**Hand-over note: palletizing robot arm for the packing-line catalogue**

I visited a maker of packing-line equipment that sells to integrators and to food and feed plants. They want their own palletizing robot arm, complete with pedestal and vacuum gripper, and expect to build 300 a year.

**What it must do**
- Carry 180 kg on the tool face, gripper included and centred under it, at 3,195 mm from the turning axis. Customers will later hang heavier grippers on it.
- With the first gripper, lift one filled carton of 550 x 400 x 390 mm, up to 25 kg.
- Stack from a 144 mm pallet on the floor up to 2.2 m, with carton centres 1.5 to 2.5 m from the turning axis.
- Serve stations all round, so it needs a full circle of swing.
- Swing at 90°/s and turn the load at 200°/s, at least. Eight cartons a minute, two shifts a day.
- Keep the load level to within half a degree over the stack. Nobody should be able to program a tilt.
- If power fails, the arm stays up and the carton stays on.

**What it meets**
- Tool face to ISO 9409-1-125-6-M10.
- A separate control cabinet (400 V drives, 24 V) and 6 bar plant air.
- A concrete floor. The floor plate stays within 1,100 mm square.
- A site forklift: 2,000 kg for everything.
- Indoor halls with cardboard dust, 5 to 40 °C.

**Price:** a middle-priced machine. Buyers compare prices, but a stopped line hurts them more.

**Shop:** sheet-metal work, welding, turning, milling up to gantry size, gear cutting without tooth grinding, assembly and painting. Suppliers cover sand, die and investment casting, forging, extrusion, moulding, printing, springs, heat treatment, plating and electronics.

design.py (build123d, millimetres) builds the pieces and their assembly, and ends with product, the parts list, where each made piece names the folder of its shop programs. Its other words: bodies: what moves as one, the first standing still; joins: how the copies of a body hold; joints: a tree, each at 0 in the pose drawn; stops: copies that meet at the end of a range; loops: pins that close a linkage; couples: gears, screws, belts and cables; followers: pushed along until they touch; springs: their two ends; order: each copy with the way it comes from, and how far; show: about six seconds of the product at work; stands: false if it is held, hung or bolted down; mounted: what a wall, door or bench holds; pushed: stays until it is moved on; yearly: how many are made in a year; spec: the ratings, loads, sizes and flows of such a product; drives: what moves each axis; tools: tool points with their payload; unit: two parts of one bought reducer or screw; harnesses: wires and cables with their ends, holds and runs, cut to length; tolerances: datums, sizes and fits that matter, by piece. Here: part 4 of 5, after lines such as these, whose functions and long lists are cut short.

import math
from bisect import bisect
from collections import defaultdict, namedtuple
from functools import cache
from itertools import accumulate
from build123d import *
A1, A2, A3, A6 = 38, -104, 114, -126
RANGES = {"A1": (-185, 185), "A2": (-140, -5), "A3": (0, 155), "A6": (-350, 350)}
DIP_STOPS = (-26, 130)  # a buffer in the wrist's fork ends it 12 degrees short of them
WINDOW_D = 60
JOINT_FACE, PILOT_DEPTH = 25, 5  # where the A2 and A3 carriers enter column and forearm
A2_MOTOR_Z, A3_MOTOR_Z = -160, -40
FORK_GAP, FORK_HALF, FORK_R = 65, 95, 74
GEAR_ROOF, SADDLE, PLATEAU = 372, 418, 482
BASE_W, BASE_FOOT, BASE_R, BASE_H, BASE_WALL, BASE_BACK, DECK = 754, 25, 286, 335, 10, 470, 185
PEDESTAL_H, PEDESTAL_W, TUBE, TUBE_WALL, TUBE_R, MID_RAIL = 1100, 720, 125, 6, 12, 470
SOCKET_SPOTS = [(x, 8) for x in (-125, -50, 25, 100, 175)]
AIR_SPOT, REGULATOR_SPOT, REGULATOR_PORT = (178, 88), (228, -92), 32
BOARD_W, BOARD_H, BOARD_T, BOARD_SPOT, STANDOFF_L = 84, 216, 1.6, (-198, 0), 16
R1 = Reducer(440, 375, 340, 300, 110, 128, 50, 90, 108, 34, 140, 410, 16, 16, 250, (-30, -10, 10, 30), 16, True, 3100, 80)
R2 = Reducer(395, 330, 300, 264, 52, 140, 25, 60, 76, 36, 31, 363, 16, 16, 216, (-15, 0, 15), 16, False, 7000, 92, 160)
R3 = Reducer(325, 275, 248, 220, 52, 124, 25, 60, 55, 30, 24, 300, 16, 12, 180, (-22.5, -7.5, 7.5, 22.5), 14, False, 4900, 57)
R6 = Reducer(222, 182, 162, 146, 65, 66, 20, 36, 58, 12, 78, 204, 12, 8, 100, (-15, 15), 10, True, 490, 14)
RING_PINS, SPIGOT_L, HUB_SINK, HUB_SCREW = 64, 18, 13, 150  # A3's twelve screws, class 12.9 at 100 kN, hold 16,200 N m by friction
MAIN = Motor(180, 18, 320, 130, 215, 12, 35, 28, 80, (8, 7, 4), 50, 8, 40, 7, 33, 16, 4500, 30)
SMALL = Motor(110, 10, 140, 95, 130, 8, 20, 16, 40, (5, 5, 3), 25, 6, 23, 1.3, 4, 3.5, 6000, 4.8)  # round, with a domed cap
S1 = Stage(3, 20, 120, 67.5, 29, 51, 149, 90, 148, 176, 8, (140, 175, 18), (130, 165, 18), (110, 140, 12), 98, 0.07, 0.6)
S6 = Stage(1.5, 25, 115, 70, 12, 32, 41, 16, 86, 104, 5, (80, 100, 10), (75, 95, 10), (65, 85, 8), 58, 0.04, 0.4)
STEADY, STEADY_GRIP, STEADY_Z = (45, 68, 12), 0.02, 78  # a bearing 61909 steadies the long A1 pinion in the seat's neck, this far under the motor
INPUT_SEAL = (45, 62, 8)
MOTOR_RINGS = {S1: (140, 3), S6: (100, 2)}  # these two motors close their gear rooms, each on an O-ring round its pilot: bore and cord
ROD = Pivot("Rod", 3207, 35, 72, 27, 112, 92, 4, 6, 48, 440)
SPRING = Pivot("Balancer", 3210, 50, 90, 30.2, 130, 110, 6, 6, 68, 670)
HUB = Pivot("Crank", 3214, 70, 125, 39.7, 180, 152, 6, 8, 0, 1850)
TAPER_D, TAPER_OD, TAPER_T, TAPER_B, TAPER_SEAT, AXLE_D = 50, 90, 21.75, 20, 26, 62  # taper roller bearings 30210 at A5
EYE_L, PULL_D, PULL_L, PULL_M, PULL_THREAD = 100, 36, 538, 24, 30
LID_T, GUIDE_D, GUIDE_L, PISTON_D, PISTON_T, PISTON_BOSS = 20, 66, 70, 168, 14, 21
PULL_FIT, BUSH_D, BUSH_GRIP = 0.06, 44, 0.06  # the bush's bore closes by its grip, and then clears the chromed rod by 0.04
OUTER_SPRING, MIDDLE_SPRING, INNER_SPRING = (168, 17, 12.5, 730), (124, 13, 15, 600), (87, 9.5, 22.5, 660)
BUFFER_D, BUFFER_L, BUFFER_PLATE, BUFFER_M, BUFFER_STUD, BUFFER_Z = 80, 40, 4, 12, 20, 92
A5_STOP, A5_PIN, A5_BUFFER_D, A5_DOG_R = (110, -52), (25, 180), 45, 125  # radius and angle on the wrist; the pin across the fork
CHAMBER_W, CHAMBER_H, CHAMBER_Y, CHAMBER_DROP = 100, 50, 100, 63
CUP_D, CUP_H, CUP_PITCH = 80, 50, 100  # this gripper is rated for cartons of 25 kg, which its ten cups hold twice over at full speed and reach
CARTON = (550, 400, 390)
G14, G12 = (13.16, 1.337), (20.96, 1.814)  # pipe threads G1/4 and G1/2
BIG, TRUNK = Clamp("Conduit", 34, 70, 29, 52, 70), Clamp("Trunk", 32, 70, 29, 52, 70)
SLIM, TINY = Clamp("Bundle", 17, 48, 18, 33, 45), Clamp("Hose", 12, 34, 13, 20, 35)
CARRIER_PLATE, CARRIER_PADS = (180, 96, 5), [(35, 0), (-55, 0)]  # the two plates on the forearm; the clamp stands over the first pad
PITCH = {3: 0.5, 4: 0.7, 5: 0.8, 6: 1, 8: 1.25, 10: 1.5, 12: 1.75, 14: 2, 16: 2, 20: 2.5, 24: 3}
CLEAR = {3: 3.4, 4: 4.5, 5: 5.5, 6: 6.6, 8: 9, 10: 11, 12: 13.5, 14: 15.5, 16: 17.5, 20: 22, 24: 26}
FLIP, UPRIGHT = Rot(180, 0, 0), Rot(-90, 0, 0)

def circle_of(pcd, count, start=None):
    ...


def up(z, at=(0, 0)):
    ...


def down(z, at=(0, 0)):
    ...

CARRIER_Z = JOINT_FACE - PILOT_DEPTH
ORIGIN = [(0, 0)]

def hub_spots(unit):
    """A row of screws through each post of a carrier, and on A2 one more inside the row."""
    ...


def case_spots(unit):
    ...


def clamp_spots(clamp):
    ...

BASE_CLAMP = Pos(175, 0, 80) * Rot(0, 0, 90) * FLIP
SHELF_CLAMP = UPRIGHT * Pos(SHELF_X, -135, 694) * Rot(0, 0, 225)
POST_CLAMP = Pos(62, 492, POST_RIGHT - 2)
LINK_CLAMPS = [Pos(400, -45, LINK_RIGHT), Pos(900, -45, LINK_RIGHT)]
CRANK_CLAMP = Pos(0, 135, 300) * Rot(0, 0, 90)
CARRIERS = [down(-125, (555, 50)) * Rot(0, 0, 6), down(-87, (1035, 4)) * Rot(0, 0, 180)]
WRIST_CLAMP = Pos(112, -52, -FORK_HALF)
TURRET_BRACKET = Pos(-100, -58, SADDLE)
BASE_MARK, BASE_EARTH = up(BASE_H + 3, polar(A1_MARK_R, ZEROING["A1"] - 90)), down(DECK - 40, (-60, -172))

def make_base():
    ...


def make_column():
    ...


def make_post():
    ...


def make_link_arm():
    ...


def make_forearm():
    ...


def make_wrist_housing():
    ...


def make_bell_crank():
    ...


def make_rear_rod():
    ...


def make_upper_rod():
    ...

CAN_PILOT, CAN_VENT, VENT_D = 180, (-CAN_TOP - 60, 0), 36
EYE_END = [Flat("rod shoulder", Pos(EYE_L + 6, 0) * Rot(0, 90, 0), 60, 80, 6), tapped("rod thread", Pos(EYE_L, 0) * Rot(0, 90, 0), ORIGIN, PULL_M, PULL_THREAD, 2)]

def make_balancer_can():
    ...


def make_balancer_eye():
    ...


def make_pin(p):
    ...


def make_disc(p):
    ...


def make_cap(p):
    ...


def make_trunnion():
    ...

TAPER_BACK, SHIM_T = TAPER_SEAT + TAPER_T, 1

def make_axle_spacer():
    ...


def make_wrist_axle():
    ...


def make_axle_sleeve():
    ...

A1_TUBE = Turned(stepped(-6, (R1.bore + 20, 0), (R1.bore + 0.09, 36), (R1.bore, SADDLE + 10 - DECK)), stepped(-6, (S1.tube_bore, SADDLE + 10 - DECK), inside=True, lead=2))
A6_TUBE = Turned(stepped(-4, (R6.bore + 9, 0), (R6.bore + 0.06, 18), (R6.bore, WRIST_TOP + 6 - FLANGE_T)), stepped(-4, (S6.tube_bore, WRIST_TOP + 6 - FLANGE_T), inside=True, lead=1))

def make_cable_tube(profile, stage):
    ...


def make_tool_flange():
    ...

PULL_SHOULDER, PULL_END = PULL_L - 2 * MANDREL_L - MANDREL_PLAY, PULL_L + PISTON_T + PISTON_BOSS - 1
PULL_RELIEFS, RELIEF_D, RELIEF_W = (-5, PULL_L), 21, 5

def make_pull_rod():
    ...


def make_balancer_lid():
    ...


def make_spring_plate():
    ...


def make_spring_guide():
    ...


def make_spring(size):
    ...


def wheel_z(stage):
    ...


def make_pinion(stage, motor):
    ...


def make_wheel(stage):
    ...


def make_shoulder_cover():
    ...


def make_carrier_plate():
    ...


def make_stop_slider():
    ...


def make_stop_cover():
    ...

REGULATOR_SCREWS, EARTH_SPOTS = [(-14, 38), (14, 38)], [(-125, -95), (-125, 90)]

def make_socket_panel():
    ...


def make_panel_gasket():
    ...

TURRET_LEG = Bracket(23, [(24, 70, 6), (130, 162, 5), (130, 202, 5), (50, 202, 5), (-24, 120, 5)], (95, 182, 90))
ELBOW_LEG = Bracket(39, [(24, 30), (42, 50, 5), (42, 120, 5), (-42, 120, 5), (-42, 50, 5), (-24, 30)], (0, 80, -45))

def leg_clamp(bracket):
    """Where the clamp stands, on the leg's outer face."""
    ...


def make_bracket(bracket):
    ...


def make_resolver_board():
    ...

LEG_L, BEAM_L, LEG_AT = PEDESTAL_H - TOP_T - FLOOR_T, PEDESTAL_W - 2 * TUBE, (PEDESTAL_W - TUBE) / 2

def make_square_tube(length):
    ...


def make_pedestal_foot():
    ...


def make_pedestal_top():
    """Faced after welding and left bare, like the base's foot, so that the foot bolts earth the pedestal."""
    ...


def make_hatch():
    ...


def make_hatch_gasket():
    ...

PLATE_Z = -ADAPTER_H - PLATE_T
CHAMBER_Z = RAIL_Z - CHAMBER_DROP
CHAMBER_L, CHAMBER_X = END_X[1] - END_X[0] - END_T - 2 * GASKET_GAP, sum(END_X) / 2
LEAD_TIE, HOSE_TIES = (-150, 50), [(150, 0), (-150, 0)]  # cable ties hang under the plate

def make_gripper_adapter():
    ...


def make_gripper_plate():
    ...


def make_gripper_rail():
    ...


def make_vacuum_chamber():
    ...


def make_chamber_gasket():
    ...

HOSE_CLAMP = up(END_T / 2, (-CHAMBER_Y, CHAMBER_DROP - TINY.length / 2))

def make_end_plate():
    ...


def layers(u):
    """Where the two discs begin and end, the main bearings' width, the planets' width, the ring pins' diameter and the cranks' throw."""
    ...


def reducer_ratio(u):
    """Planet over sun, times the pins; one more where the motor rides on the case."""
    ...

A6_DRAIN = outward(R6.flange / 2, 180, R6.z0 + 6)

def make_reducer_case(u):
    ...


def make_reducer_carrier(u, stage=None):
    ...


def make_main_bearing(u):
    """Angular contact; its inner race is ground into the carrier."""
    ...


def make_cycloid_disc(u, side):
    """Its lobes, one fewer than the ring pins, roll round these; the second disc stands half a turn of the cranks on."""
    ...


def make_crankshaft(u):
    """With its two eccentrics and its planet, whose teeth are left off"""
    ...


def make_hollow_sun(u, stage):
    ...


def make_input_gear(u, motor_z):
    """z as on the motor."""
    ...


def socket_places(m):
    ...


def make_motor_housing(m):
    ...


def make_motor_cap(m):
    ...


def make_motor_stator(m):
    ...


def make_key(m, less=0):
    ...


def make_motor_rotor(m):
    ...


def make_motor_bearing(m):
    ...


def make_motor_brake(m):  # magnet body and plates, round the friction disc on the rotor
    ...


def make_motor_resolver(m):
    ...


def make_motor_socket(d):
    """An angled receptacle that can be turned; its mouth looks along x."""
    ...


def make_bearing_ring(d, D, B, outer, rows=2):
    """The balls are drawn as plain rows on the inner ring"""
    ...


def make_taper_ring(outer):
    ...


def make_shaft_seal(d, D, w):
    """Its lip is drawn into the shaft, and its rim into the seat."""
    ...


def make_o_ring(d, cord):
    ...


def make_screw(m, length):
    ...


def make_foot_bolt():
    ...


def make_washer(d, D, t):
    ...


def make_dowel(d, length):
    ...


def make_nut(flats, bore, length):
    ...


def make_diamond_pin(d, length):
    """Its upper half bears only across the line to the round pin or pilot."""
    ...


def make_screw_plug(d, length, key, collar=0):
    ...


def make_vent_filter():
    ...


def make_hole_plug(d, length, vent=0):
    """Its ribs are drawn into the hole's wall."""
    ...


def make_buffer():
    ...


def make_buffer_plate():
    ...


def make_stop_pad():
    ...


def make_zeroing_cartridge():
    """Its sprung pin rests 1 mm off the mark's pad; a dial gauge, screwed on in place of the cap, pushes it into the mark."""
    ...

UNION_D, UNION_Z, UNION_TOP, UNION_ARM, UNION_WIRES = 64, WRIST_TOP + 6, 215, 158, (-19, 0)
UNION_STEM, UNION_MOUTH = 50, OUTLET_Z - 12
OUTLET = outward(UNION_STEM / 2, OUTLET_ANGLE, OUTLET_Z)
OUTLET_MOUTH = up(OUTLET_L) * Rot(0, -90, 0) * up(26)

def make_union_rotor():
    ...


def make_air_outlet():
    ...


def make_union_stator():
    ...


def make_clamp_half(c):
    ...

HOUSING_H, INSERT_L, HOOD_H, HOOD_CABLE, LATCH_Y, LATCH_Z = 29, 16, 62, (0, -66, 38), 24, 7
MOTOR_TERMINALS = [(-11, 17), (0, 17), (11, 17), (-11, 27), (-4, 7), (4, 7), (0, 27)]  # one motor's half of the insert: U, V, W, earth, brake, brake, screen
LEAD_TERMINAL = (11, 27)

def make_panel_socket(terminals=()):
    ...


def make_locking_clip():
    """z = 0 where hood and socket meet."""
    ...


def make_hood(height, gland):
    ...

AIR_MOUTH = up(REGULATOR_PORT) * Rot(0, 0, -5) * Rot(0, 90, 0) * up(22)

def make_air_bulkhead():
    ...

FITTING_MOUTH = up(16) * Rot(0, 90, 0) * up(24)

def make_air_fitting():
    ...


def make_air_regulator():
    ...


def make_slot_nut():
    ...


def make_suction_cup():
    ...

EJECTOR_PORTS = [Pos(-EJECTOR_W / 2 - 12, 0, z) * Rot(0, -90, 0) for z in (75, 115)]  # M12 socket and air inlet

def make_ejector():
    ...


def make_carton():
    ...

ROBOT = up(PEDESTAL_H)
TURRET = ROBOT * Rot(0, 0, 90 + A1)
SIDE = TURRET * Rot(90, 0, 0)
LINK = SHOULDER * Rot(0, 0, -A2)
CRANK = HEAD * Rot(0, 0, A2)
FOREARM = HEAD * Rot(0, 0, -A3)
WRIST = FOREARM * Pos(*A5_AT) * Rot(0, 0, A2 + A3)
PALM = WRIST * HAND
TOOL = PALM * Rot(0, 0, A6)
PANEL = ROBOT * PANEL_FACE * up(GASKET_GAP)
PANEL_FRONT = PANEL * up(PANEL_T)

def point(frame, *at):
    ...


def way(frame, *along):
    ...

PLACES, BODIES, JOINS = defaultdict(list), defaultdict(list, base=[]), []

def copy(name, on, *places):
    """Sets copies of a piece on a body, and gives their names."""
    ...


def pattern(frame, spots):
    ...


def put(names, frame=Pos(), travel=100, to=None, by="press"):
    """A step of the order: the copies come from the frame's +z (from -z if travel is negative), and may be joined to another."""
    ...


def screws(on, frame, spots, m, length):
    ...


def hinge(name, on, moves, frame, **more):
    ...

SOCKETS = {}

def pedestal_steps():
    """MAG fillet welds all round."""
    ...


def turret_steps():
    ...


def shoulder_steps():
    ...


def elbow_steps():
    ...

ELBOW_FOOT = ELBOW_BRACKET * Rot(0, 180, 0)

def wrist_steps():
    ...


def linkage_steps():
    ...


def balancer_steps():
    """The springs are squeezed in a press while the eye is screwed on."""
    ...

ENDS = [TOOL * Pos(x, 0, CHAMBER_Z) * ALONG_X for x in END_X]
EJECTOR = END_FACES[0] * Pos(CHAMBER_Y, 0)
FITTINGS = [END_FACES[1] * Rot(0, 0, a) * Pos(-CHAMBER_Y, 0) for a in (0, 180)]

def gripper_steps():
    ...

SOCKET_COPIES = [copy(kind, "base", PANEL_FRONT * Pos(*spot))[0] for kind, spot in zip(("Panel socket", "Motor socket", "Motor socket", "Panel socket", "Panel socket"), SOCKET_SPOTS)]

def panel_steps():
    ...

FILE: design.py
# The harness's clamps, from the base outward: size, body, place
CLAMPS = {"base": (TRUNK, "base", ROBOT * BASE_CLAMP), "turret": (TRUNK, "column", TURRET * TURRET_BRACKET * leg_clamp(TURRET_LEG)), "shelf": (BIG, "column", SIDE * SHELF_CLAMP),
          "post": (BIG, "column", SIDE * POST_CLAMP), "link 1": (BIG, "link arm", LINK * LINK_CLAMPS[0]), "link 2": (BIG, "link arm", LINK * LINK_CLAMPS[1]),
          "crank": (BIG, "bell crank", CRANK * CRANK_CLAMP), "elbow": (BIG, "forearm", FOREARM * ELBOW_FOOT * leg_clamp(ELBOW_LEG)),
          **{f"forearm {k}": (SLIM, "forearm", FOREARM * at * up(CARRIER_PLATE[2], CARRIER_PADS[0])) for k, at in enumerate(CARRIERS, 1)},
          "wrist": (SLIM, "wrist", WRIST * WRIST_CLAMP * FLIP), "frame": (TINY, "tool", ENDS[1] * HOSE_CLAMP)}
SADDLES = {name: copy(f"{c.name} clamp half", on, at)[0] for name, (c, on, at) in CLAMPS.items()}

ORDER = pedestal_steps() + turret_steps() + shoulder_steps() + elbow_steps() + wrist_steps() + linkage_steps() + balancer_steps() + gripper_steps()
for clamp_name, (_, _, clamp_at) in CLAMPS.items():
    ORDER += put([SADDLES[clamp_name]], clamp_at, 20)
for clamp_name, (size, clamp_body, clamp_at) in CLAMPS.items():
    clamp_screw = size.screw + {"turret": -5, "elbow": -5, "forearm": CARRIER_PLATE[2]}.get(clamp_name.split()[0], 0)
    ORDER += put(copy(f"{size.name} clamp half", clamp_body, clamp_at * down(2 * size.half)), clamp_at, 20) + screws(clamp_body, clamp_at * up(2 * size.half), clamp_spots(size), 6, clamp_screw)
ORDER += put(copy("Tube grommet", "base", ROBOT * up(DECK + A1_TUBE.outer[-1][1])), ROBOT, 12, "A1 cable tube-1") + panel_steps()
HOODS, HOOD_COPIES = pattern(PANEL_FRONT * up(HOUSING_H), SOCKET_SPOTS), []
for number, hood_at in enumerate(HOODS, 1):
    hood = copy(("Plug hood", "Motor plug", "Motor plug", "Plug hood", "Socket cover")[number - 1], "base", hood_at)
    HOOD_COPIES += hood
    ORDER += put(hood, PANEL, 30)
    for clip_at in (hood_at, hood_at * Rot(0, 0, 180)):
        ORDER += put(copy("Locking clip", "base", clip_at), clip_at * UPRIGHT, 25, hood[0], "clamp")
        JOINS.append([JOINS[-1][0], SOCKET_COPIES[number - 1], "clamp"])
ORDER += put(copy("Carton", "tool", TOOL * Pos(CHAMBER_X, 0, CHAMBER_Z - CHAMBER_H / 2 - CUP_H)), TOOL, -50)


# ---------------------------------------------------------------- wiring
# The cabinet, which is left out, holds the four servo amplifiers, the brake outputs and the two-channel stop circuit, which cuts the amplifiers and drops the brakes.
#   Socket 1: 24 V 0.2 A and RS-485 to the resolver board, which makes 12, 5 and 3.3 V and reads each motor's resolver and thermistor through a screened cable of four pairs
#   Socket 2: amplifiers of A1 and A2, 400 V 16 A each and limited to the contacts' 40 A, and their brakes, 24 V 1.2 A each
#   Socket 3: amplifiers of A3 (the same) and A6, 400 V 3.5 A, and their brakes
#   Socket 4: 24 V 0.2 A, the output for the ejector's valve and the input for its vacuum switch
#   Socket 5: spare, unwired and capped
#   Air: 6 bar from the plant's line through filter regulator, bulkhead and rotary union to the ejector
# Motor and signal sockets have different inserts, and coding pins tell like ones apart. Each earth and each screen has a terminal of its own.
# A1 is crossed in a loop round its axis and then along it, in cable made for 360 degrees a metre. Nothing twists in A6, which has the rotary union.
DATA_PINS, TOOL_PINS = ("+24V", "GND", "DATA_A", "DATA_B"), ("TOOL_24V", "VALVE", "TOOL_0V", "VACUUM")
COLOURS = ("white", "brown", "green", "yellow", "grey", "pink", "blue", "red", "black")


def resolver_pins(axis):
    """The last one takes the screen's drain wire."""
    return *(f"{winding}_{side}_{axis}" for winding in ("REF", "SIN", "COS") for side in "PN"), f"TEMP_{axis}", "GND", "SCREEN"


def led(frame, *points):
    return [point(frame, *at) for at in points]


def end(on, by, frame, **more):
    """The wire leaves along the frame's z; its row of terminals lies along y."""
    return {"on": on, "by": by, "at": point(frame), "out": way(frame), "row": way(frame, 0, 1, 0), **more}

def insert(socket):
    return PANEL_FRONT * down(-INSERT_L, SOCKET_SPOTS[socket - 1])


def terminals(socket):
    return end(SOCKET_COPIES[socket - 1], "ferrule", insert(socket) * Pos(-9, 0), pitch=6.7)


def motor_terminals(socket, half):
    frame = insert(socket) * Rot(0, 0, 180 * half)
    return end(SOCKET_COPIES[socket - 1], "ferrule", frame * Pos(*MOTOR_TERMINALS[1]), pins={str(pin): point(frame, *spot, 0) for pin, spot in enumerate(MOTOR_TERMINALS, 1)}, amps=40, mm2=8)


def earth_lug(number, frame):
    """On a toothed washer that lies on the frame; the wire leaves along its x."""
    return end(f"Earth washer-{number}", "ring M6", frame * up(1.6) * Rot(0, 90, 0) * Rot(0, 0, 90))


def cores(nets, amps):
    return [[net, str(pin), str(pin), colour, amps] for pin, (net, colour) in enumerate(zip(nets, COLOURS), 1)]


def motor_cables(axis, m):
    power = [("U", "black", m.amps), ("V", "brown", m.amps), ("W", "grey", m.amps), ("PE", "green-yellow", 0), ("BRAKE_24V", "red 0.75 mm2", 1.2), ("BRAKE_0V", "blue 0.75 mm2", 1.2),
             ("SCREEN", "black 0.75 mm2", 0)]
    return [{"kind": f"4x{4 if m is MAIN else 1}+2x0.75 screened torsion robot cable 600 V", "d": 12 if m is MAIN else 8.5, "from": f"{axis} feed", "to": f"{axis} power",
             "cores": [[net if net == "PE" else f"{net}_{axis}", str(pin), str(pin), colour, amps] for pin, (net, colour, amps) in enumerate(power, 1)]},
            {"kind": "8x0.14 screened torsion robot cable, twisted pairs", "d": 6, "from": f"{axis} board", "to": f"{axis} resolver", "cores": cores(resolver_pins(axis), 0.04)}]


def air_hose(start, to, colour, size=(8, 6)):
    return {"kind": f"{colour} PU hose {size[0]}x{size[1]}", "d": size[0], "from": start, "to": to}


def tool_cable(start, to):
    return {"kind": "4x0.25 torsion robot cable", "d": 4.6, "from": start, "to": to, "cores": cores(TOOL_PINS, 0.2)}


def plate_tie(spot, d):
    return {"tie": "Gripper plate-1", "at": point(TOOL, *spot, PLATE_Z - d / 2 - 0.3), "along": way(TOOL, -1, 0, 0)}


HOLDS = {name: {"by": SADDLES[name], "at": point(at, 0, 0, c.half), "along": way(at, 1, 0, 0)} for name, (c, _, at) in CLAMPS.items()}
MOTORS = {"A1": MAIN, "A2": MAIN, "A3": MAIN, "A6": SMALL}
CONDUIT = "conduit 29"
ARM_HARNESS = {
    "name": "Arm", "after": SADDLES["frame"],
    "ends": {**{f"{axis} feed": motor_terminals(2 + k // 2, k % 2) for k, axis in enumerate(MOTORS)},
             **{f"{axis} board": {"board": "Resolver board-1", "ref": f"J{k}", "keyed": "axis number on plug and board, and each lead's length"} for k, axis in enumerate(MOTORS, 1)},
             **{f"{axis} power": {**SOCKETS[axis, m.plug], "by": f"M{m.plug} 8", "keyed": "axis number on plug and motor"} for axis, m in MOTORS.items()},
             **{f"{axis} resolver": {**SOCKETS[axis, 17], "by": "M17 9"} for axis in MOTORS},
             "tool feed": terminals(4), "air feed": end("Air bulkhead-1", "fitting", PANEL_FRONT * down(-24, AIR_SPOT)),
             "union wires": end("Union stator-1", "M12 4", PALM * up(UNION_TOP + 12, UNION_WIRES)), "union air": end("Union stator-1", "fitting", PALM * up(UNION_TOP + 12))},
    "holds": {**{name: hold for name, hold in HOLDS.items() if CLAMPS[name][1] != "tool"}, "signals": {"at": point(ROBOT, -110, -330, 140), "along": [0.8, 0.5, -0.3]}},
    "runs": [
        *[[f"{name} feed", length, "base"] for name, length in zip((*MOTORS, "tool", "air"), (590, 600, 560, 570, 550, 570))],
        *[[f"{axis} board", length, "signals"] for axis, length in zip(MOTORS, (200, 225, 140, 185))],
        {"via": ["signals", 510, "base"], "cover": "ties"},
        ["base", 1240, *led(ROBOT, (125, 135, 45), (0, 185, 40), (-135, 135, 35), (-190, 10, 35), (-135, -85, 42), (-35, -60, 88), (0, 0, DECK), (0, 0, PLATEAU)), "turret"],
        ["turret", 445, *led(SIDE, (-5, 770, -10), (-15, 850, -85)), "A1 power"],
        ["turret", 190, "A1 resolver"],
        ["turret", 500, *led(SIDE, (30, 720, -15), (150, 800, -85), (205, 815, -190)), "A2 power"],
        ["turret", 720, *led(SIDE, (25, 730, -10), (145, 820, -85), (205, 840, -200), (225, 820, -340)), "A2 resolver"],
        {"via": ["turret", 225, "shelf"], "cover": "braid"},
        {"via": ["shelf", 520, *led(SIDE, (-185, 660, 245), (-130, 530, 303)), "post",
                 850, *led(SIDE, (250, 520, 310), (365, 700, 300)), "link 1", 502, "link 2", 650, *led(CRANK, (130, -200, 290), (70, -60, 335)), "crank",
                 1270, *led(CRANK, (20, 350, 230), (90, 350, 20)), "elbow"], "cover": CONDUIT},
        ["elbow", 425, *led(FOREARM, (285, 60, -290), (230, -80, -240)), "A3 power"],
        ["elbow", 430, *led(FOREARM, (260, 70, -310), (180, -85, -315)), "A3 resolver"],
        {"via": ["elbow", 425, "forearm 1", 418, "forearm 2", 375, *led(WRIST, (-100, 25, -140), (0, -30, -150)), "wrist"], "cover": "braid"},
        ["wrist", 435, *led(PALM, (0, 200, 175), (100, 250, 185)), "A6 power"],
        ["wrist", 395, *led(PALM, (0, 185, 200), (100, 215, 240)), "A6 resolver"],
        ["wrist", 315, *led(WRIST, (190, 20, -100), (220, 110, -55)), "union wires"],
        ["wrist", 290, *led(WRIST, (200, 10, -105), (240, 80, -55)), "union air"],
    ],
    "cables": [*(cable for axis, m in MOTORS.items() for cable in motor_cables(axis, m)), tool_cable("tool feed", "union wires"), air_hose("air feed", "union air", "black")],
}
TOOL_HARNESS = {
    "name": "Tool", "after": SADDLES["frame"],
    "ends": {"union wires": end("Union rotor-1", "lead", TOOL * down(UNION_MOUTH, UNION_WIRES)), "valve": end("Ejector-1", "M12 4", EJECTOR * EJECTOR_PORTS[0])},
    "holds": {"plate": plate_tie(LEAD_TIE, 4.6)},
    "runs": [["union wires", 165, "plate", 215, *led(TOOL, (-235, 60, -110)), "valve"]],
    "cables": [tool_cable("union wires", "valve")],
}
# The white hose arches from the wrist to the frame's end. It turns with the gripper, clear under the fork
TOOL_HOSE = {
    "name": "Tool air", "after": SADDLES["frame"],
    "ends": {"wrist": end("Air outlet-1", "fitting", TOOL * OUTLET * OUTLET_MOUTH), "nozzle": end("Ejector-1", "fitting", EJECTOR * EJECTOR_PORTS[1])},
    "holds": {"frame": HOLDS["frame"], **{f"tie {k}": plate_tie(spot, 12) for k, spot in enumerate(HOSE_TIES, 1)}},
    "runs": [["wrist", 440, *led(TOOL, (200, -130, 48), (270, -185, -15), (345, -200, -100)), "frame", 315, *led(TOOL, (368, -30, -98), (320, 5, -84)), "tie 1",
              301, "tie 2", 315, *led(TOOL, (-280, 30, -95), (-325, 30, -150)), "nozzle"]],
    "cables": [air_hose("wrist", "nozzle", "white", (12, 9))],
}


def floor_cable(number, name, kind, d, amps, x):
    """From a plug on the panel down the pedestal, and on to the cabinet."""
    poles, rating = (18, 40) if "Motor" in name else (10, 16)
    plug = end(SOCKET_COPIES[number - 1], f"heavy-duty {poles}", HOODS[number - 1] * Pos(*HOOD_CABLE) * UPRIGHT * FLIP, drawn=HOOD_COPIES[number - 1], amps=rating, keyed=f"coding pins, pattern {number}")
    y = plug["at"][1]
    return {"name": name, "ends": {"plug": plug, "cabinet": {"by": "open", "at": [x, y - 230, d / 2 + 1], "out": [0, 1, 0]}},
            "runs": [["plug", 1375, [x, y, 450], [x, y - 10, 200], "cabinet"]], "cables": [{"kind": kind, "d": d, "from": "plug", "to": "cabinet", "amps": amps}]}


HOSE_X = PEDESTAL_W / 2 + 4.5
HARNESSES = [
    ARM_HARNESS,
    TOOL_HARNESS,
    TOOL_HOSE,
    {"name": "Board lead", "after": "Resolver board-1", "ends": {"socket": terminals(1), "board": {"board": "Resolver board-1", "ref": "J5"}},
     "runs": [{"via": ["socket", 75, "board"], "cover": "twisted"}],
     "wires": [[net, f"socket.{pin}", f"board.{pin}", f"0.5 mm2 {colour}", amps] for net, pin, _, colour, amps in cores(DATA_PINS, 0.2)]},
    {"name": "Earth lead", "after": "Earth washer-1",
     "ends": {"socket": end(SOCKET_COPIES[1], "ferrule", insert(2) * Pos(*LEAD_TERMINAL)), "stud": earth_lug(1, PANEL * down(0, EARTH_SPOTS[0]))},
     "runs": [["socket", 130, "stud"]], "wires": [["PE", "socket.1", "stud.1", "4 mm2 green-yellow"]]},
    {"name": "Base earth", "after": "Earth washer-3",
     "ends": {"panel": earth_lug(2, PANEL * down(0, EARTH_SPOTS[1]) * Rot(0, 0, 30)), "base": earth_lug(3, ROBOT * BASE_EARTH * Rot(0, 0, 90))},
     "runs": [["panel", 380, "base"]], "wires": [["PE", "panel.1", "base.1", "6 mm2 green-yellow"]]},
    floor_cable(1, "Data cable", "grey 4x0.5 screened cable, twisted pairs", 10, 0.2, -105),
    floor_cable(2, "Motor cable A1 A2", "7x4+4x1 screened cable 600 V", 22, MAIN.amps, -10),
    floor_cable(3, "Motor cable A3 A6", "7x4+4x1 screened cable 600 V", 22, MAIN.amps, 45),
    floor_cable(4, "Tool cable", "10x1.5 screened cable", 18, 0.2, 70),
    {"name": "Air supply", "ends": {"regulator": end("Air regulator-1", "fitting", PANEL_FRONT * up(REGULATOR_PORT, REGULATOR_SPOT) * Rot(0, 90, 0) * up(32)),
                                    "mains": {"by": "open", "at": [700, -LEG_AT, 5], "out": [-1, 0, 0]}},
     "holds": {name: {"by": "tape", "on": "Pedestal leg-4", "at": [HOSE_X, -LEG_AT, z], "along": [0, 0, -1]} for name, z in (("high", 850), ("low", 280))},  # ties on stick-on mounts
     "runs": [["regulator", 455, [335, -470, 1130], [360, -400, 1010], "high", 571, "low", 495, "mains"]], "cables": [air_hose("regulator", "mains", "white")]},  # down the leg's far side
    {"name": "Air loop", "ends": {"regulator": end("Air regulator-1", "fitting", PANEL_FRONT * up(REGULATOR_PORT, REGULATOR_SPOT) * Rot(0, -90, 0) * up(32)),
                                  "bulkhead": end("Air bulkhead-1", "fitting", PANEL_FRONT * Pos(*AIR_SPOT) * AIR_MOUTH)},
     "runs": [["regulator", 860, *led(PANEL_FRONT * up(REGULATOR_PORT), (135, -140), (135, -225), (230, -272), (320, -240), (370, -135), (310, 15)), "bulkhead"]],
     "cables": [air_hose("regulator", "bulkhead", "blue")]},
    {"name": "Vacuum link", "ends": {side: end(f"Air fitting-{k + 1}", "fitting", FITTINGS[k] * FITTING_MOUTH) for k, side in enumerate(("left", "right"))},
     "runs": [["left", 153, "right"]], "cables": [air_hose("left", "right", "black", (10, 8))]},
]


# ---------------------------------------------------------------- parts list

ORANGE, CREAM, BLACK, SLATE = "#f26a3a paint", "#e9e5d8 paint", "#1d2027 paint", "#66657e paint"
IRON, CAST_ALU, ALLOY, MILD, ALU, PROFILE, GEAR = "ductile iron", "aluminium A356", "alloy steel 42CrMo4", "mild steel S235", "aluminium 6061-T6", "aluminium 6063-T6", "case-hardening steel 16MnCr5"
PIECES = {}


def made(material, finish, *names):
    PIECES.update({name: {"folder": name.lower().replace(" ", "_"), "material": material, "finish": finish} for name in names})


def bought(name, what, material, finish, grams=None, threads=None):
    PIECES[name] = {"bought": what, "material": material, "finish": finish, **({"grams": round(grams)} if grams else {}), **({"threads": threads} if threads else {})}


def thread(d, z0, z1, spots=ORIGIN, male=False, pitch=None, at=Pos()):
    return [{"male": male, "d": d, "pitch": pitch or PITCH[d], "from": point(at, *spot, z0), "to": point(at, *spot, z1)} for spot in spots]


made(MILD, CREAM, "Pedestal foot", "Pedestal leg", "Pedestal rail", "Pedestal top", "Hatch")
made(IRON, ORANGE, "Base", "Column", "Post", "Link arm", "Rear rod", "Balancer can", "Balancer eye")
made(CAST_ALU, ORANGE, "Forearm", "Wrist housing", "Bell crank", "Upper rod")  # heat-treated to T6
made(ALLOY, "blackened steel", "Rod pin", "Balancer pin", "Trunnion", "Axle sleeve", "Axle spacer", "Rod disc", "Balancer disc", "Crank disc")
made(ALLOY, ORANGE, "Wrist axle", "Tool flange", "Stop slider")
made(ALLOY, "chrome", "Pull rod")
made("steel C45", "blackened steel", "A1 cable tube", "A6 cable tube", "Spring plate")
made("steel C45", ORANGE, "Balancer lid")
made("spring steel", "blackened steel", "Outer spring", "Middle spring", "Inner spring")
made("acetal (POM)", "white plastic", "Spring guide")
made(GEAR, "ground steel", "A1 pinion", "A1 wheel", "A6 pinion", "A6 wheel")
made(ALU, ORANGE, "Rod cap", "Balancer cap", "Crank cap")
made(MILD, ORANGE, "Shoulder cover", "Stop cover")
made(ALU, BLACK, "Carrier plate")
made(MILD, BLACK, "Socket panel", "Turret bracket", "Elbow bracket")
made("rubber NBR", "black rubber", "Panel gasket", "Hatch gasket", "Chamber gasket")
made(ALU, "aluminium", "Gripper adapter", "Gripper plate")
made(PROFILE, "aluminium", "Gripper rail")
made(ALU, SLATE, "End plate")
made(PROFILE, SLATE, "Vacuum chamber")
made("FR4", "green", "Resolver board")
PIECES["Pull rod"]["threads"] = thread(PULL_M, -PULL_THREAD, -RELIEF_W, male=True, pitch=2) + thread(PULL_M, PULL_L + RELIEF_W, PULL_END, male=True, pitch=2)
PIECES["Spring plate"]["threads"] = thread(PULL_M, 0, PISTON_BOSS + PISTON_T, pitch=2)
PIECES["Balancer eye"]["threads"] = thread(PULL_M, 0, -EYE_END[1].thread, pitch=2, at=EYE_END[1].at)

for ax, u in (("A1", R1), ("A2", R2), ("A3", R3), ("A6", R6)):
    sold_as = f"{'hollow ' * u.hollow}cycloidal reducer {u.rated} N m, {reducer_ratio(u):.1f}:1, with main bearings"
    bought(f"{ax} reducer case", sold_as, ALLOY, ORANGE, 290 * u.kg, thread(8, 0, -9, pitch=1, at=A6_DRAIN) if u is R6 else None if u.hollow else thread(u.case_m, u.z1, u.z0, case_spots(u)))
    bought(f"{ax} reducer carrier", sold_as, IRON, "blackened steel", 400 * u.kg, thread(u.hub_m, 0, 2 * u.hub_m, hub_spots(u)) if u.hollow else None)
    for part, share in (("main bearing", 20), ("cycloid disc A", 75), ("cycloid disc B", 75), ("crankshaft", 8 if u.hollow else 24)):
        bought(f"{ax} {part}", sold_as, "bearing steel 100Cr6", "ground steel", share * u.kg)
    bought(f"{ax} output seal", sold_as, "rubber FKM", "black rubber", 3 * u.kg)
    if u.hollow:
        gears = S1 if u is R1 else S6
        bought(f"{ax} hollow sun", sold_as, GEAR, "ground steel", 36 * u.kg, thread(gears.bolt, wheel_z(gears), u.length + 3 + layers(u)[3], circle_of(gears.pcd, 8)))
        for side in ("inner", "outer"):
            bought(f"{ax} sun bearing {side} ring", "deep groove ball bearing 618{}, {} x {} x {}".format(gears.bearing[0] // 5, *gears.bearing), "bearing steel 100Cr6", "ground steel", 420 if u is R1 else 75)
            bought(f"{ax} foot bearing {side} ring", sold_as, "bearing steel 100Cr6", "ground steel", 5 * u.kg)
    else:
        bought(f"{ax} input gear", sold_as, GEAR, "ground steel")
for kind, mo in (("Main motor", MAIN), ("Wrist motor", SMALL)):
    sold_as = f"AC servo motor 400 V {mo.kw} kW, {mo.nm} N m, {mo.amps} A, {mo.rpm} rpm at most in field weakening, with shaft seal, 24 V brake and resolver"
    for part, port in (("housing", 0), ("cap", 1)):
        bought(f"{kind} {part}", sold_as, ALU, BLACK, (190, 50)[port] * mo.kg, thread(16, 0, -8, pitch=1.5, at=socket_places(mo)[port]))
    for part, share, look in (("stator", 370, "copper"), ("rotor", 250, "ground steel"), ("brake", 105, "blackened steel"), ("resolver", 7, "zinc steel"), ("bearing", 12, "ground steel")):
        bought(f"{kind} {part}", sold_as, "steel C45", look, share * mo.kg, thread(mo.end_m, mo.shaft_l, mo.shaft_l - 2.5 * mo.end_m) if part == "rotor" else None)
    bought(f"{kind} key", f"parallel key DIN6885 A {mo.key[0]} x {mo.key[1]} x {mo.key_l}, steel C45", "steel C45", "bright steel")
    bought(f"Washer M{mo.end_m}", f"shaft end washer {CLEAR[mo.end_m]} x {mo.shaft + 10} x 3", "steel C45", "blackened steel")
for side in ("inner", "outer"):
    for pv in (ROD, SPRING, HUB):
        bought(f"Bearing {pv.number} {side} ring", f"double-row angular-contact ball bearing {pv.number}-2RS C3, {pv.d} x {pv.D} x {pv.B}", "bearing steel 100Cr6", "ground steel", pv.grams / 2)
    bought(f"Bearing 61909 {side} ring", "deep groove ball bearing 61909-2RS C3, {} x {} x {}".format(*STEADY), "bearing steel 100Cr6", "ground steel", 65)
    bought(f"Bearing 30210 {side} ring", "taper roller bearing 30210, 50 x 90 x 21.75", "bearing steel 100Cr6", "ground steel", 362 if side == "inner" else 178)
AXLE_SEAL = (AXLE_D, TAPER_OD, 10)
for seal_name, seal_size in (("A1 tube seal", S1.seal), ("A6 tube seal", S6.seal), ("Input seal", INPUT_SEAL), ("Axle seal", AXLE_SEAL)):
    bought(seal_name, "rotary shaft seal {} x {} x {}, type A, FKM".format(*seal_size), "rubber FKM", "black rubber")
for size in (BIG, TRUNK, SLIM, TINY):
    bought(f"{size.name} clamp half", f"half of a pipe clamp DIN 3015, {size.bore} mm", "PP", "black plastic")
bought("Main power socket", "angled receptacle M40, 8 poles, 630 V 70 A", "zinc", "nickel", 280, thread(16, 0, -7, male=True, pitch=1.5))
bought("Power socket", "angled receptacle M23, 8 poles, 630 V 28 A", "zinc", "nickel", 90, thread(16, 0, -7, male=True, pitch=1.5))
bought("Resolver socket", "angled receptacle M17, 9 poles", "zinc", "nickel", 50, thread(16, 0, -7, male=True, pitch=1.5))
bought("Oil plug", "screw plug DIN908 M16x1.5 with captive FKM seal, steel, hexagon socket 8", MILD, "zinc steel", 22, thread(16, 0, -12, male=True, pitch=1.5))
bought("Taper plug", "taper screw plug DIN906 M16x1.5, steel, hexagon socket 8", MILD, "blackened steel", 13, thread(16, 0, -10, male=True, pitch=1.5))
bought("Drain plug", "taper screw plug DIN906 M8x1, steel, hexagon socket 4", MILD, "blackened steel", 3, thread(8, 0, -8, male=True, pitch=1))
bought("Port plug", "screw plug DIN908 G1/2 with captive NBR seal, steel, hexagon socket 10", MILD, "zinc steel", 48, thread(G12[0], 0, -14, male=True, pitch=G12[1]))
bought("Vent filter", "sintered breather filter G1/4", "PP", "black plastic", 4, thread(G14[0], 0, -7, male=True, pitch=G14[1]))
bought("Bonded seal", "bonded seal M8, 8.7 x 14 x 1, nitrile, 400 bar", MILD, "zinc steel", 1)
bought("Axle shim", "shim ring 50 x 62 x 1, steel, DIN 988", "spring steel", "bright steel")
for pin_size in ((20, 50), (16, 40), (10, 20)):
    bought("Diamond pin {}x{}".format(*pin_size), "diamond locating pin {} x {}, shank r6, head f7, hardened and ground".format(*pin_size), "bearing steel 100Cr6", "ground steel")
bought("Core plug", "ribbed push-in hole plug 60 mm", "TPE", "black plastic", 15)
bought("Tube grommet", "slit membrane grommet 98 mm", "TPE", "black plastic", 30)
bought("Breather plug", "ribbed push-in hole plug 36 mm, vented", "TPE", "black plastic", 6)
sold_as = "stop buffer 80 x 40, polyurethane 90 Shore A bonded to a steel plate with stud M12"
bought("Stop buffer", sold_as, "TPU", "black rubber")
bought("Buffer plate", sold_as, MILD, "zinc steel", threads=thread(BUFFER_M, 0, -BUFFER_STUD, male=True))
bought("Stop pad", "buffer block 30 x 54 x 22, polyurethane 90 Shore A", "TPU", "black rubber")
bought("Wrist buffer", "buffer tube 25 x 45 x 130, polyurethane 90 Shore A", "TPU", "black rubber")
for part in ("rotor", "stator"):
    bought(f"Union {part}", "rotary union with slip ring, one air passage from an 8 mm push-in port to G1/4, 10 bar, and 4 rings of 2 A", ALU, "aluminium",
           threads=thread(G14[0], 0, -12, pitch=G14[1], at=OUTLET) if part == "rotor" else None)
bought("Zeroing cartridge", "zeroing gauge cartridge M8 with sprung pin and cap", "stainless steel 303", "stainless steel", 40, thread(8, 0, -10, male=True))
bought("Guide bush", "sintered bronze bush 36 x 44 x 70", "sintered bronze", "bronze")
bought("Panel socket", "heavy-duty bulkhead socket 10B, 10 poles and earth, screw terminals, 16 A, with coding pins", "aluminium A380", "#8d9096 paint", 160)
bought("Motor socket", "heavy-duty bulkhead socket 10B, 6 poles of 690 V 40 A for 2.5 to 8 mm2, 12 of 10 A, earth frame with 6 terminals, coding pins", "aluminium A380", "#8d9096 paint", 210)
bought("Motor plug", "heavy-duty plug 10B, side entry, 6 poles of 690 V 40 A, 12 of 10 A and earth, EMC gland, coding pins", "aluminium A380", "#b4b6ba paint", 260)
bought("Locking clip", "spring locking clip for heavy-duty housings 10B", "stainless spring steel 301", "stainless steel", 20)
bought("Plug hood", "heavy-duty plug 10B, side entry, 10 poles and earth, EMC gland, coding pins, held by the socket's clips", "aluminium A380", "#b4b6ba paint", 220)
bought("Socket cover", "heavy-duty cover 10B, held by the socket's clips", "aluminium A380", "#70747a paint", 70)
bought("Air bulkhead", "push-in bulkhead elbow M16x1, 8 mm tube, 10 bar", "brass C360", "nickel", 35, thread(16, 0, -24, male=True, pitch=1))
bought("Bulkhead nut", "panel nut M16x1", "brass C360", "nickel", 6, thread(16, 0, 5, pitch=1))
bought("Air regulator", "air filter regulator G1/4 with bracket and 8 mm push-in ports, 6 bar", "aluminium A380", "#dcdcdc paint", 260)
bought("Air fitting", "push-in pneumatic fitting G1/2, 10 mm tube, swivel elbow, 10 bar", "brass C360", "nickel", 55, thread(G12[0], 0, -10, male=True, pitch=G12[1]))
bought("Air outlet", "push-in pneumatic fitting G1/4, 12 mm tube, swivel elbow on a long nipple, 10 bar", "brass C360", "nickel", 150, thread(G14[0], 0, -10, male=True, pitch=G14[1]))
bought("Ejector", "multistage vacuum ejector G1/2 with normally open 24 V 2 W valve, non-return valve, filter, vacuum switch and silencer", "PA6-GF30", "white plastic", 650, thread(G12[0], 0, -12, male=True, pitch=G12[1]))
bought("Suction cup", "bellows suction cup 80 mm, 2.5 folds, NBR, G1/4 male, 170 N", "rubber NBR", "#3a4260 rubber", 75, thread(G14[0], 0, 8, male=True, pitch=G14[1]))
bought("Earth washer", "toothed lock washer DIN6798 A 6.4 for the earth stud", "spring steel", "zinc steel", 1)
bought("Slot nut", "slot nut M8 for slot 8", MILD, "zinc steel", 14, thread(8, -4.5, -11.5))
bought("Carton", "filled carton {} x {} x {}".format(*CARTON), "card", "#c19a6b paint", 15000)
PIECES["Carton"]["prop"] = True
STANDARDS = {"Screw": "ISO4762 {}", "Dowel": "ISO2338 {}", "O-ring": "ORING {}"}
PIECES.update({name: {"bought": STANDARDS[name.split()[0]].format(name.split()[1])} for name in PLACES if name.split()[0] in STANDARDS})
PIECES.update({"Foot bolt": {"bought": "ISO4017 M24x55"}, "Washer M24": {"bought": "ISO7089 M24"},
               "Earth stud": {"bought": "ISO4762 M6x12"}, "Earth nut": {"bought": "ISO4032 M6"}, "Standoff": {"bought": f"STANDOFF M4x{STANDOFF_L}"}})


def placed(name, piece):
    return [place * piece for place in PLACES[name]]


if __name__ == "__main__":
    assembly = Compound(children=[
        *placed("Pedestal foot", make_pedestal_foot()),  # Pedestal foot
        *placed("Pedestal leg", make_square_tube(LEG_L)),  # Pedestal leg
        *placed("Pedestal rail", make_square_tube(BEAM_L)),  # Pedestal rail
        *placed("Pedestal top", make_pedestal_top()),  # Pedestal top
        *placed("Hatch", make_hatch()),  # Hatch
        *placed("Hatch gasket", make_hatch_gasket()),  # Hatch gasket
        *placed("Base", make_base()),  # Base
        *placed("Stop slider", make_stop_slider()),  # Stop slider
        *placed("Stop cover", make_stop_cover()),  # Stop cover
        *placed("Column", make_column()),  # Column
        *placed("Post", make_post()),  # Post
        *placed("Link arm", make_link_arm()),  # Link arm
        *placed("Balancer can", make_balancer_can()),  # Balancer can
        *placed("Balancer eye", make_balancer_eye()),  # Balancer eye
        *placed("Forearm", make_forearm()),  # Forearm
        *placed("Wrist housing", make_wrist_housing()),  # Wrist housing
        *placed("Bell crank", make_bell_crank()),  # Bell crank
        *placed("Rear rod", make_rear_rod()),  # Rear rod
        *placed("Upper rod", make_upper_rod()),  # Upper rod
        *placed("Rod pin", make_pin(ROD)),  # Rod pin
        *placed("Balancer pin", make_pin(SPRING)),  # Balancer pin
        *placed("Trunnion", make_trunnion()),  # Trunnion
        *placed("Axle sleeve", make_axle_sleeve()),  # Axle sleeve
        *placed("Axle spacer", make_axle_spacer()),  # Axle spacer
        *placed("Rod disc", make_disc(ROD)),  # Rod disc
        *placed("Balancer disc", make_disc(SPRING)),  # Balancer disc
        *placed("Crank disc", make_disc(HUB)),  # Crank disc
        *placed("Wrist axle", make_wrist_axle()),  # Wrist axle
        *placed("Tool flange", make_tool_flange()),  # Tool flange
        *placed("Pull rod", make_pull_rod()),  # Pull rod
        *placed("A1 cable tube", make_cable_tube(A1_TUBE, S1)),  # A1 cable tube
        *placed("A6 cable tube", make_cable_tube(A6_TUBE, S6)),  # A6 cable tube
        *placed("Spring plate", make_spring_plate()),  # Spring plate
        *placed("Spring guide", make_spring_guide()),  # Spring guide
        *placed("Balancer lid", make_balancer_lid()),  # Balancer lid
        *placed("Outer spring", make_spring(OUTER_SPRING)),  # Outer spring
        *placed("Middle spring", make_spring(MIDDLE_SPRING)),  # Middle spring
        *placed("Inner spring", make_spring(INNER_SPRING)),  # Inner spring
        *placed("A1 pinion", make_pinion(S1, MAIN)),  # A1 pinion
        *placed("A1 wheel", make_wheel(S1)),  # A1 wheel
        *placed("A6 pinion", make_pinion(S6, SMALL)),  # A6 pinion
        *placed("A6 wheel", make_wheel(S6)),  # A6 wheel
        *placed("Rod cap", make_cap(ROD)),  # Rod cap
        *placed("Balancer cap", make_cap(SPRING)),  # Balancer cap
        *placed("Crank cap", make_cap(HUB)),  # Crank cap
        *placed("Shoulder cover", make_shoulder_cover()),  # Shoulder cover
        *placed("Socket panel", make_socket_panel()),  # Socket panel
        *placed("Turret bracket", make_bracket(TURRET_LEG)),  # Turret bracket
        *placed("Elbow bracket", make_bracket(ELBOW_LEG)),  # Elbow bracket
        *placed("Carrier plate", make_carrier_plate()),  # Carrier plate
        *placed("Panel gasket", make_panel_gasket()),  # Panel gasket
        *placed("Chamber gasket", make_chamber_gasket()),  # Chamber gasket
        *placed("Gripper adapter", make_gripper_adapter()),  # Gripper adapter
        *placed("Gripper plate", make_gripper_plate()),  # Gripper plate
        *placed("End plate", make_end_plate()),  # End plate
        *placed("Gripper rail", make_gripper_rail()),  # Gripper rail
        *placed("Vacuum chamber", make_vacuum_chamber()),  # Vacuum chamber
        *placed("Resolver board", make_resolver_board()),  # Resolver board
        *placed("A1 reducer case", make_reducer_case(R1)),  # A1 reducer case
        *placed("A1 reducer carrier", make_reducer_carrier(R1, S1)),  # A1 reducer carrier
        *placed("A1 main bearing", make_main_bearing(R1)),  # A1 main bearing
        *placed("A1 cycloid disc A", make_cycloid_disc(R1, 1)),  # A1 cycloid disc A
        *placed("A1 cycloid disc B", make_cycloid_disc(R1, -1)),  # A1 cycloid disc B
        *placed("A1 crankshaft", make_crankshaft(R1)),  # A1 crankshaft
        *placed("A1 output seal", make_shaft_seal(R1.carrier, R1.race, 6)),  # A1 output seal
        *placed("A1 hollow sun", make_hollow_sun(R1, S1)),  # A1 hollow sun
        *placed("A1 sun bearing inner ring", make_bearing_ring(*S1.bearing, False, 1)),  # A1 sun bearing inner ring
        *placed("A1 sun bearing outer ring", make_bearing_ring(*S1.bearing, True, 1)),  # A1 sun bearing outer ring
        *placed("A1 foot bearing inner ring", make_bearing_ring(*S1.foot_bearing, False, 1)),  # A1 foot bearing inner ring
        *placed("A1 foot bearing outer ring", make_bearing_ring(*S1.foot_bearing, True, 1)),  # A1 foot bearing outer ring
        *placed("A2 reducer case", make_reducer_case(R2)),  # A2 reducer case
        *placed("A2 reducer carrier", make_reducer_carrier(R2)),  # A2 reducer carrier
        *placed("A2 main bearing", make_main_bearing(R2)),  # A2 main bearing
        *placed("A2 cycloid disc A", make_cycloid_disc(R2, 1)),  # A2 cycloid disc A
        *placed("A2 cycloid disc B", make_cycloid_disc(R2, -1)),  # A2 cycloid disc B
        *placed("A2 crankshaft", make_crankshaft(R2)),  # A2 crankshaft
        *placed("A2 output seal", make_shaft_seal(R2.carrier, R2.race, 6)),  # A2 output seal
        *placed("A2 input gear", make_input_gear(R2, A2_MOTOR_Z)),  # A2 input gear
        *placed("A3 reducer case", make_reducer_case(R3)),  # A3 reducer case
        *placed("A3 reducer carrier", make_reducer_carrier(R3)),  # A3 reducer carrier
        *placed("A3 main bearing", make_main_bearing(R3)),  # A3 main bearing
        *placed("A3 cycloid disc A", make_cycloid_disc(R3, 1)),  # A3 cycloid disc A
        *placed("A3 cycloid disc B", make_cycloid_disc(R3, -1)),  # A3 cycloid disc B
        *placed("A3 crankshaft", make_crankshaft(R3)),  # A3 crankshaft
        *placed("A3 output seal", make_shaft_seal(R3.carrier, R3.race, 6)),  # A3 output seal
        *placed("A3 input gear", make_input_gear(R3, A3_MOTOR_Z)),  # A3 input gear
        *placed("A6 reducer case", make_reducer_case(R6)),  # A6 reducer case
        *placed("A6 reducer carrier", make_reducer_carrier(R6, S6)),  # A6 reducer carrier
        *placed("A6 main bearing", make_main_bearing(R6)),  # A6 main bearing
        *placed("A6 cycloid disc A", make_cycloid_disc(R6, 1)),  # A6 cycloid disc A
        *placed("A6 cycloid disc B", make_cycloid_disc(R6, -1)),  # A6 cycloid disc B
        *placed("A6 crankshaft", make_crankshaft(R6)),  # A6 crankshaft
        *placed("A6 output seal", make_shaft_seal(R6.carrier, R6.race, 6)),  # A6 output seal
        *placed("A6 hollow sun", make_hollow_sun(R6, S6)),  # A6 hollow sun
        *placed("A6 sun bearing inner ring", make_bearing_ring(*S6.bearing, False, 1)),  # A6 sun bearing inner ring
        *placed("A6 sun bearing outer ring", make_bearing_ring(*S6.bearing, True, 1)),  # A6 sun bearing outer ring
        *placed("A6 foot bearing inner ring", make_bearing_ring(*S6.foot_bearing, False, 1)),  # A6 foot bearing inner ring
        *placed("A6 foot bearing outer ring", make_bearing_ring(*S6.foot_bearing, True, 1)),  # A6 foot bearing outer ring
        *placed("Main motor housing", make_motor_housing(MAIN)),  # Main motor housing
        *placed("Main motor cap", make_motor_cap(MAIN)),  # Main motor cap
        *placed("Main motor stator", make_motor_stator(MAIN)),  # Main motor stator
        *placed("Main motor rotor", make_motor_rotor(MAIN)),  # Main motor rotor
        *placed("Main motor brake", make_motor_brake(MAIN)),  # Main motor brake
        *placed("Main motor resolver", make_motor_resolver(MAIN)),  # Main motor resolver
        *placed("Main motor bearing", make_motor_bearing(MAIN)),  # Main motor bearing
        *placed("Main motor key", make_key(MAIN)),  # Main motor key
        *placed("Washer M8", make_washer(CLEAR[8], MAIN.shaft + 10, 3)),  # Washer M8
        *placed("Wrist motor housing", make_motor_housing(SMALL)),  # Wrist motor housing
        *placed("Wrist motor cap", make_motor_cap(SMALL)),  # Wrist motor cap
        *placed("Wrist motor stator", make_motor_stator(SMALL)),  # Wrist motor stator
        *placed("Wrist motor rotor", make_motor_rotor(SMALL)),  # Wrist motor rotor
        *placed("Wrist motor brake", make_motor_brake(SMALL)),  # Wrist motor brake
        *placed("Wrist motor resolver", make_motor_resolver(SMALL)),  # Wrist motor resolver
        *placed("Wrist motor bearing", make_motor_bearing(SMALL)),  # Wrist motor bearing
        *placed("Wrist motor key", make_key(SMALL)),  # Wrist motor key
        *placed("Washer M6", make_washer(CLEAR[6], SMALL.shaft + 10, 3)),  # Washer M6
        *placed("Bearing 3207 inner ring", make_bearing_ring(ROD.d, ROD.D, ROD.B, False)),  # Bearing 3207 inner ring
        *placed("Bearing 3210 inner ring", make_bearing_ring(SPRING.d, SPRING.D, SPRING.B, False)),  # Bearing 3210 inner ring
        *placed("Bearing 3214 inner ring", make_bearing_ring(HUB.d, HUB.D, HUB.B, False)),  # Bearing 3214 inner ring
        *placed("Bearing 30210 inner ring", make_taper_ring(False)),  # Bearing 30210 inner ring
        *placed("Bearing 3207 outer ring", make_bearing_ring(ROD.d, ROD.D, ROD.B, True)),  # Bearing 3207 outer ring
        *placed("Bearing 3210 outer ring", make_bearing_ring(SPRING.d, SPRING.D, SPRING.B, True)),  # Bearing 3210 outer ring
        *placed("Bearing 3214 outer ring", make_bearing_ring(HUB.d, HUB.D, HUB.B, True)),  # Bearing 3214 outer ring
        *placed("Bearing 30210 outer ring", make_taper_ring(True)),  # Bearing 30210 outer ring
        *placed("Bearing 61909 inner ring", make_bearing_ring(*STEADY, False, 1)),  # Bearing 61909 inner ring
        *placed("Bearing 61909 outer ring", make_bearing_ring(*STEADY, True, 1)),  # Bearing 61909 outer ring
        *placed("A1 tube seal", make_shaft_seal(*S1.seal)),  # A1 tube seal
        *placed("A6 tube seal", make_shaft_seal(*S6.seal)),  # A6 tube seal
        *placed("Input seal", make_shaft_seal(*INPUT_SEAL)),  # Input seal
        *placed("Axle seal", make_shaft_seal(*AXLE_SEAL)),  # Axle seal
        *placed("Conduit clamp half", make_clamp_half(BIG)),  # Conduit clamp half
        *placed("Trunk clamp half", make_clamp_half(TRUNK)),  # Trunk clamp half
        *placed("Bundle clamp half", make_clamp_half(SLIM)),  # Bundle clamp half
        *placed("Hose clamp half", make_clamp_half(TINY)),  # Hose clamp half
        *placed("Union rotor", make_union_rotor()),  # Union rotor
        *placed("Union stator", make_union_stator()),  # Union stator
        *placed("Main power socket", make_motor_socket(MAIN.plug)),  # Main power socket
        *placed("Power socket", make_motor_socket(SMALL.plug)),  # Power socket
        *placed("Resolver socket", make_motor_socket(17)),  # Resolver socket
        *placed("Oil plug", make_screw_plug(16, 12, 8, 3)),  # Oil plug
        *placed("Taper plug", make_screw_plug(16, 10, 8)),  # Taper plug
        *placed("Drain plug", make_screw_plug(8, 8, 4)),  # Drain plug
        *placed("Port plug", make_screw_plug(G12[0], 14, 10, 4)),  # Port plug
        *placed("Vent filter", make_vent_filter()),  # Vent filter
        *placed("Bonded seal", make_washer(8.7, 14, 1)),  # Bonded seal
        *placed("Axle shim", make_washer(TAPER_D + 0.1, AXLE_D, SHIM_T)),  # Axle shim
        *placed("Core plug", make_hole_plug(WINDOW_D, 8)),  # Core plug
        *placed("Tube grommet", make_hole_plug(S1.tube_bore, 8, TRUNK.bore + 4)),  # Tube grommet
        *placed("Breather plug", make_hole_plug(VENT_D, 4, 5)),  # Breather plug
        *placed("Stop buffer", make_buffer()),  # Stop buffer
        *placed("Buffer plate", make_buffer_plate()),  # Buffer plate
        *placed("Stop pad", make_stop_pad()),  # Stop pad

        *placed("Wrist buffer", make_washer(A5_PIN[0], A5_BUFFER_D, 2 * FORK_GAP)),  # Wrist buffer
        *placed("Zeroing cartridge", make_zeroing_cartridge()),  # Zeroing cartridge
        *placed("Guide bush", make_washer(PULL_D + BUSH_GRIP, BUSH_D + BUSH_GRIP, GUIDE_L)),  # Guide bush
        *placed("Panel socket", make_panel_socket()),  # Panel socket
        *placed("Motor socket", make_panel_socket([*MOTOR_TERMINALS, LEAD_TERMINAL])),  # Motor socket
        *placed("Motor plug", make_hood(HOOD_H, True)),  # Motor plug
        *placed("Locking clip", make_locking_clip()),  # Locking clip
        *placed("Plug hood", make_hood(HOOD_H, True)),  # Plug hood
        *placed("Socket cover", make_hood(16, False)),  # Socket cover
        *placed("Air bulkhead", make_air_bulkhead()),  # Air bulkhead
        *placed("Bulkhead nut", make_nut(19, 16, 5)),  # Bulkhead nut
        *placed("Air regulator", make_air_regulator()),  # Air regulator
        *placed("Air fitting", make_air_fitting()),  # Air fitting
        *placed("Air outlet", make_air_outlet()),  # Air outlet
        *placed("Ejector", make_ejector()),  # Ejector
        *placed("Suction cup", make_suction_cup()),  # Suction cup
        *placed("Earth washer", make_washer(6.4, 11, 1.6)),  # Earth washer
        *placed("Slot nut", make_slot_nut()),  # Slot nut
        *placed("Carton", make_carton()),  # Carton
        *placed("Dowel 20x50", make_dowel(20, 50)),  # Dowel 20x50
        *placed("Diamond pin 20x50", make_diamond_pin(20, 50)),  # Diamond pin 20x50
        *placed("Dowel 25x180", make_dowel(*A5_PIN)),  # Dowel 25x180
        *placed("O-ring 16x3", make_o_ring(16, 3)),  # O-ring 16x3
        *placed("O-ring 105x3", make_o_ring(105, 3)),  # O-ring 105x3
        *placed("O-ring 370x3", make_o_ring(370, 3)),  # O-ring 370x3
        *placed("Screw M8x30", make_screw(8, 30)),  # Screw M8x30
        *placed("Screw M16x65", make_screw(16, 65)),  # Screw M16x65
        *placed("O-ring 274x3", make_o_ring(274, 3)),  # O-ring 274x3
        *placed("Screw M16x55", make_screw(16, 55)),  # Screw M16x55
        *placed("O-ring 140x3", make_o_ring(*MOTOR_RINGS[S1])),  # O-ring 140x3
        *placed("Screw M8x20", make_screw(8, 20)),  # Screw M8x20
        *placed("Screw M12x35", make_screw(12, 35)),  # Screw M12x35
        *placed("Dowel 12x50", make_dowel(12, 50)),  # Dowel 12x50
        *placed("Screw M12x30", make_screw(12, 30)),  # Screw M12x30
        *placed("Screw M16x45", make_screw(16, 45)),  # Screw M16x45
        *placed("O-ring 240x3", make_o_ring(240, 3)),  # O-ring 240x3
        *placed("Diamond pin 16x40", make_diamond_pin(16, 40)),  # Diamond pin 16x40
        *placed("O-ring 325x3", make_o_ring(325, 3)),  # O-ring 325x3
        *placed("Screw M16x150", make_screw(16, 150)),  # Screw M16x150
        *placed("Screw M12x55", make_screw(12, 55)),  # Screw M12x55
        *placed("Screw M16x140", make_screw(16, 140)),  # Screw M16x140
        *placed("Screw M8x25", make_screw(8, 25)),  # Screw M8x25
        *placed("O-ring 195x3", make_o_ring(195, 3)),  # O-ring 195x3
        *placed("O-ring 204x3", make_o_ring(204, 3)),  # O-ring 204x3
        *placed("O-ring 270x3", make_o_ring(270, 3)),  # O-ring 270x3
        *placed("Screw M14x150", make_screw(14, 150)),  # Screw M14x150
        *placed("Screw M12x140", make_screw(12, 140)),  # Screw M12x140
        *placed("O-ring 130x3", make_o_ring(130, 3)),  # O-ring 130x3
        *placed("Screw M10x25", make_screw(10, 25)),  # Screw M10x25
        *placed("O-ring 62x2", make_o_ring(62, 2)),  # O-ring 62x2
        *placed("O-ring 177x3", make_o_ring(177, 3)),  # O-ring 177x3
        *placed("O-ring 100x2", make_o_ring(*MOTOR_RINGS[S6])),  # O-ring 100x2
        *placed("Screw M5x12", make_screw(5, 12)),  # Screw M5x12
        *placed("Screw M6x16", make_screw(6, 16)),  # Screw M6x16
        *placed("Screw M8x22", make_screw(8, 22)),  # Screw M8x22
        *placed("Screw M6x25", make_screw(6, 25)),  # Screw M6x25
        *placed("Screw M10x30", make_screw(10, 30)),  # Screw M10x30
        *placed("Screw M6x35", make_screw(6, 35)),  # Screw M6x35
        *placed("Diamond pin 10x20", make_diamond_pin(10, 20)),  # Diamond pin 10x20
        *placed("Screw M10x80", make_screw(10, 80)),  # Screw M10x80
        *placed("Screw M8x90", make_screw(8, 90)),  # Screw M8x90
        *placed("Screw M8x100", make_screw(8, 100)),  # Screw M8x100
        *placed("Screw M6x70", make_screw(6, 70)),  # Screw M6x70
        *placed("Screw M6x65", make_screw(6, 65)),  # Screw M6x65
        *placed("Screw M6x45", make_screw(6, 45)),  # Screw M6x45
        *placed("Screw M6x50", make_screw(6, 50)),  # Screw M6x50
        *placed("Screw M6x30", make_screw(6, 30)),  # Screw M6x30
        *placed("Screw M6x12", make_screw(6, 12)),  # Screw M6x12
        *placed("Screw M4x8", make_screw(4, 8)),  # Screw M4x8
        *placed("Screw M4x10", make_screw(4, 10)),  # Screw M4x10
        *placed("Foot bolt", make_foot_bolt()),  # Foot bolt
        *placed("Washer M24", make_washer(25, 44, 4)),  # Washer M24
        *placed("Earth stud", make_screw(6, 12)),  # Earth stud
        *placed("Earth nut", make_nut(10, 6, 5.2)),  # Earth nut
        *placed("Standoff", make_nut(7, 4, STANDOFF_L)),  # Standoff
    ])


def driven(name, on, moves, frame, drawn, **more):
    return hinge(name, on, moves, frame, range=[end - drawn for end in RANGES[name]], **more)


def sun_ratio(u):
    """Turns of the sun, seen from the piece that carries its motor, for one turn of the cranks in the carrier."""
    return -reducer_ratio(u) / RING_PINS


def backward(ends):
    return [-ends[1], -ends[0]]


def carrier_tolerances(u, x, y):
    """The pilot and the pin's hole are bored in one set-up."""
    pilot, pin_hole = [x, y, JOINT_FACE - 3], [x + u.hub_pcd / 2, y, CARRIER_Z - 10]
    return {"datums": [[x, y + 60, CARRIER_Z], [x, y + u.carrier / 2, JOINT_FACE - 3]],
            "features": [{"at": pilot, "d": u.carrier, "size": "H7", "position": 0.06}, {"at": pin_hole, "d": 16, "size": "H7", "position": 0.06}]}


LEAN, DIP = [limit - A2 for limit in RANGES["A2"]], [limit - A2 - A3 for limit in DIP_STOPS]


product = {
    "name": "Palletizing robot, 180 kg, 3195 mm, with pedestal and vacuum gripper",
    "yearly": 300,
    "pieces": PIECES,
    "bodies": dict(BODIES),
    "joins": JOINS,  # all screws and both ends of the pull rod are set with thread locker, which is not listed as a join
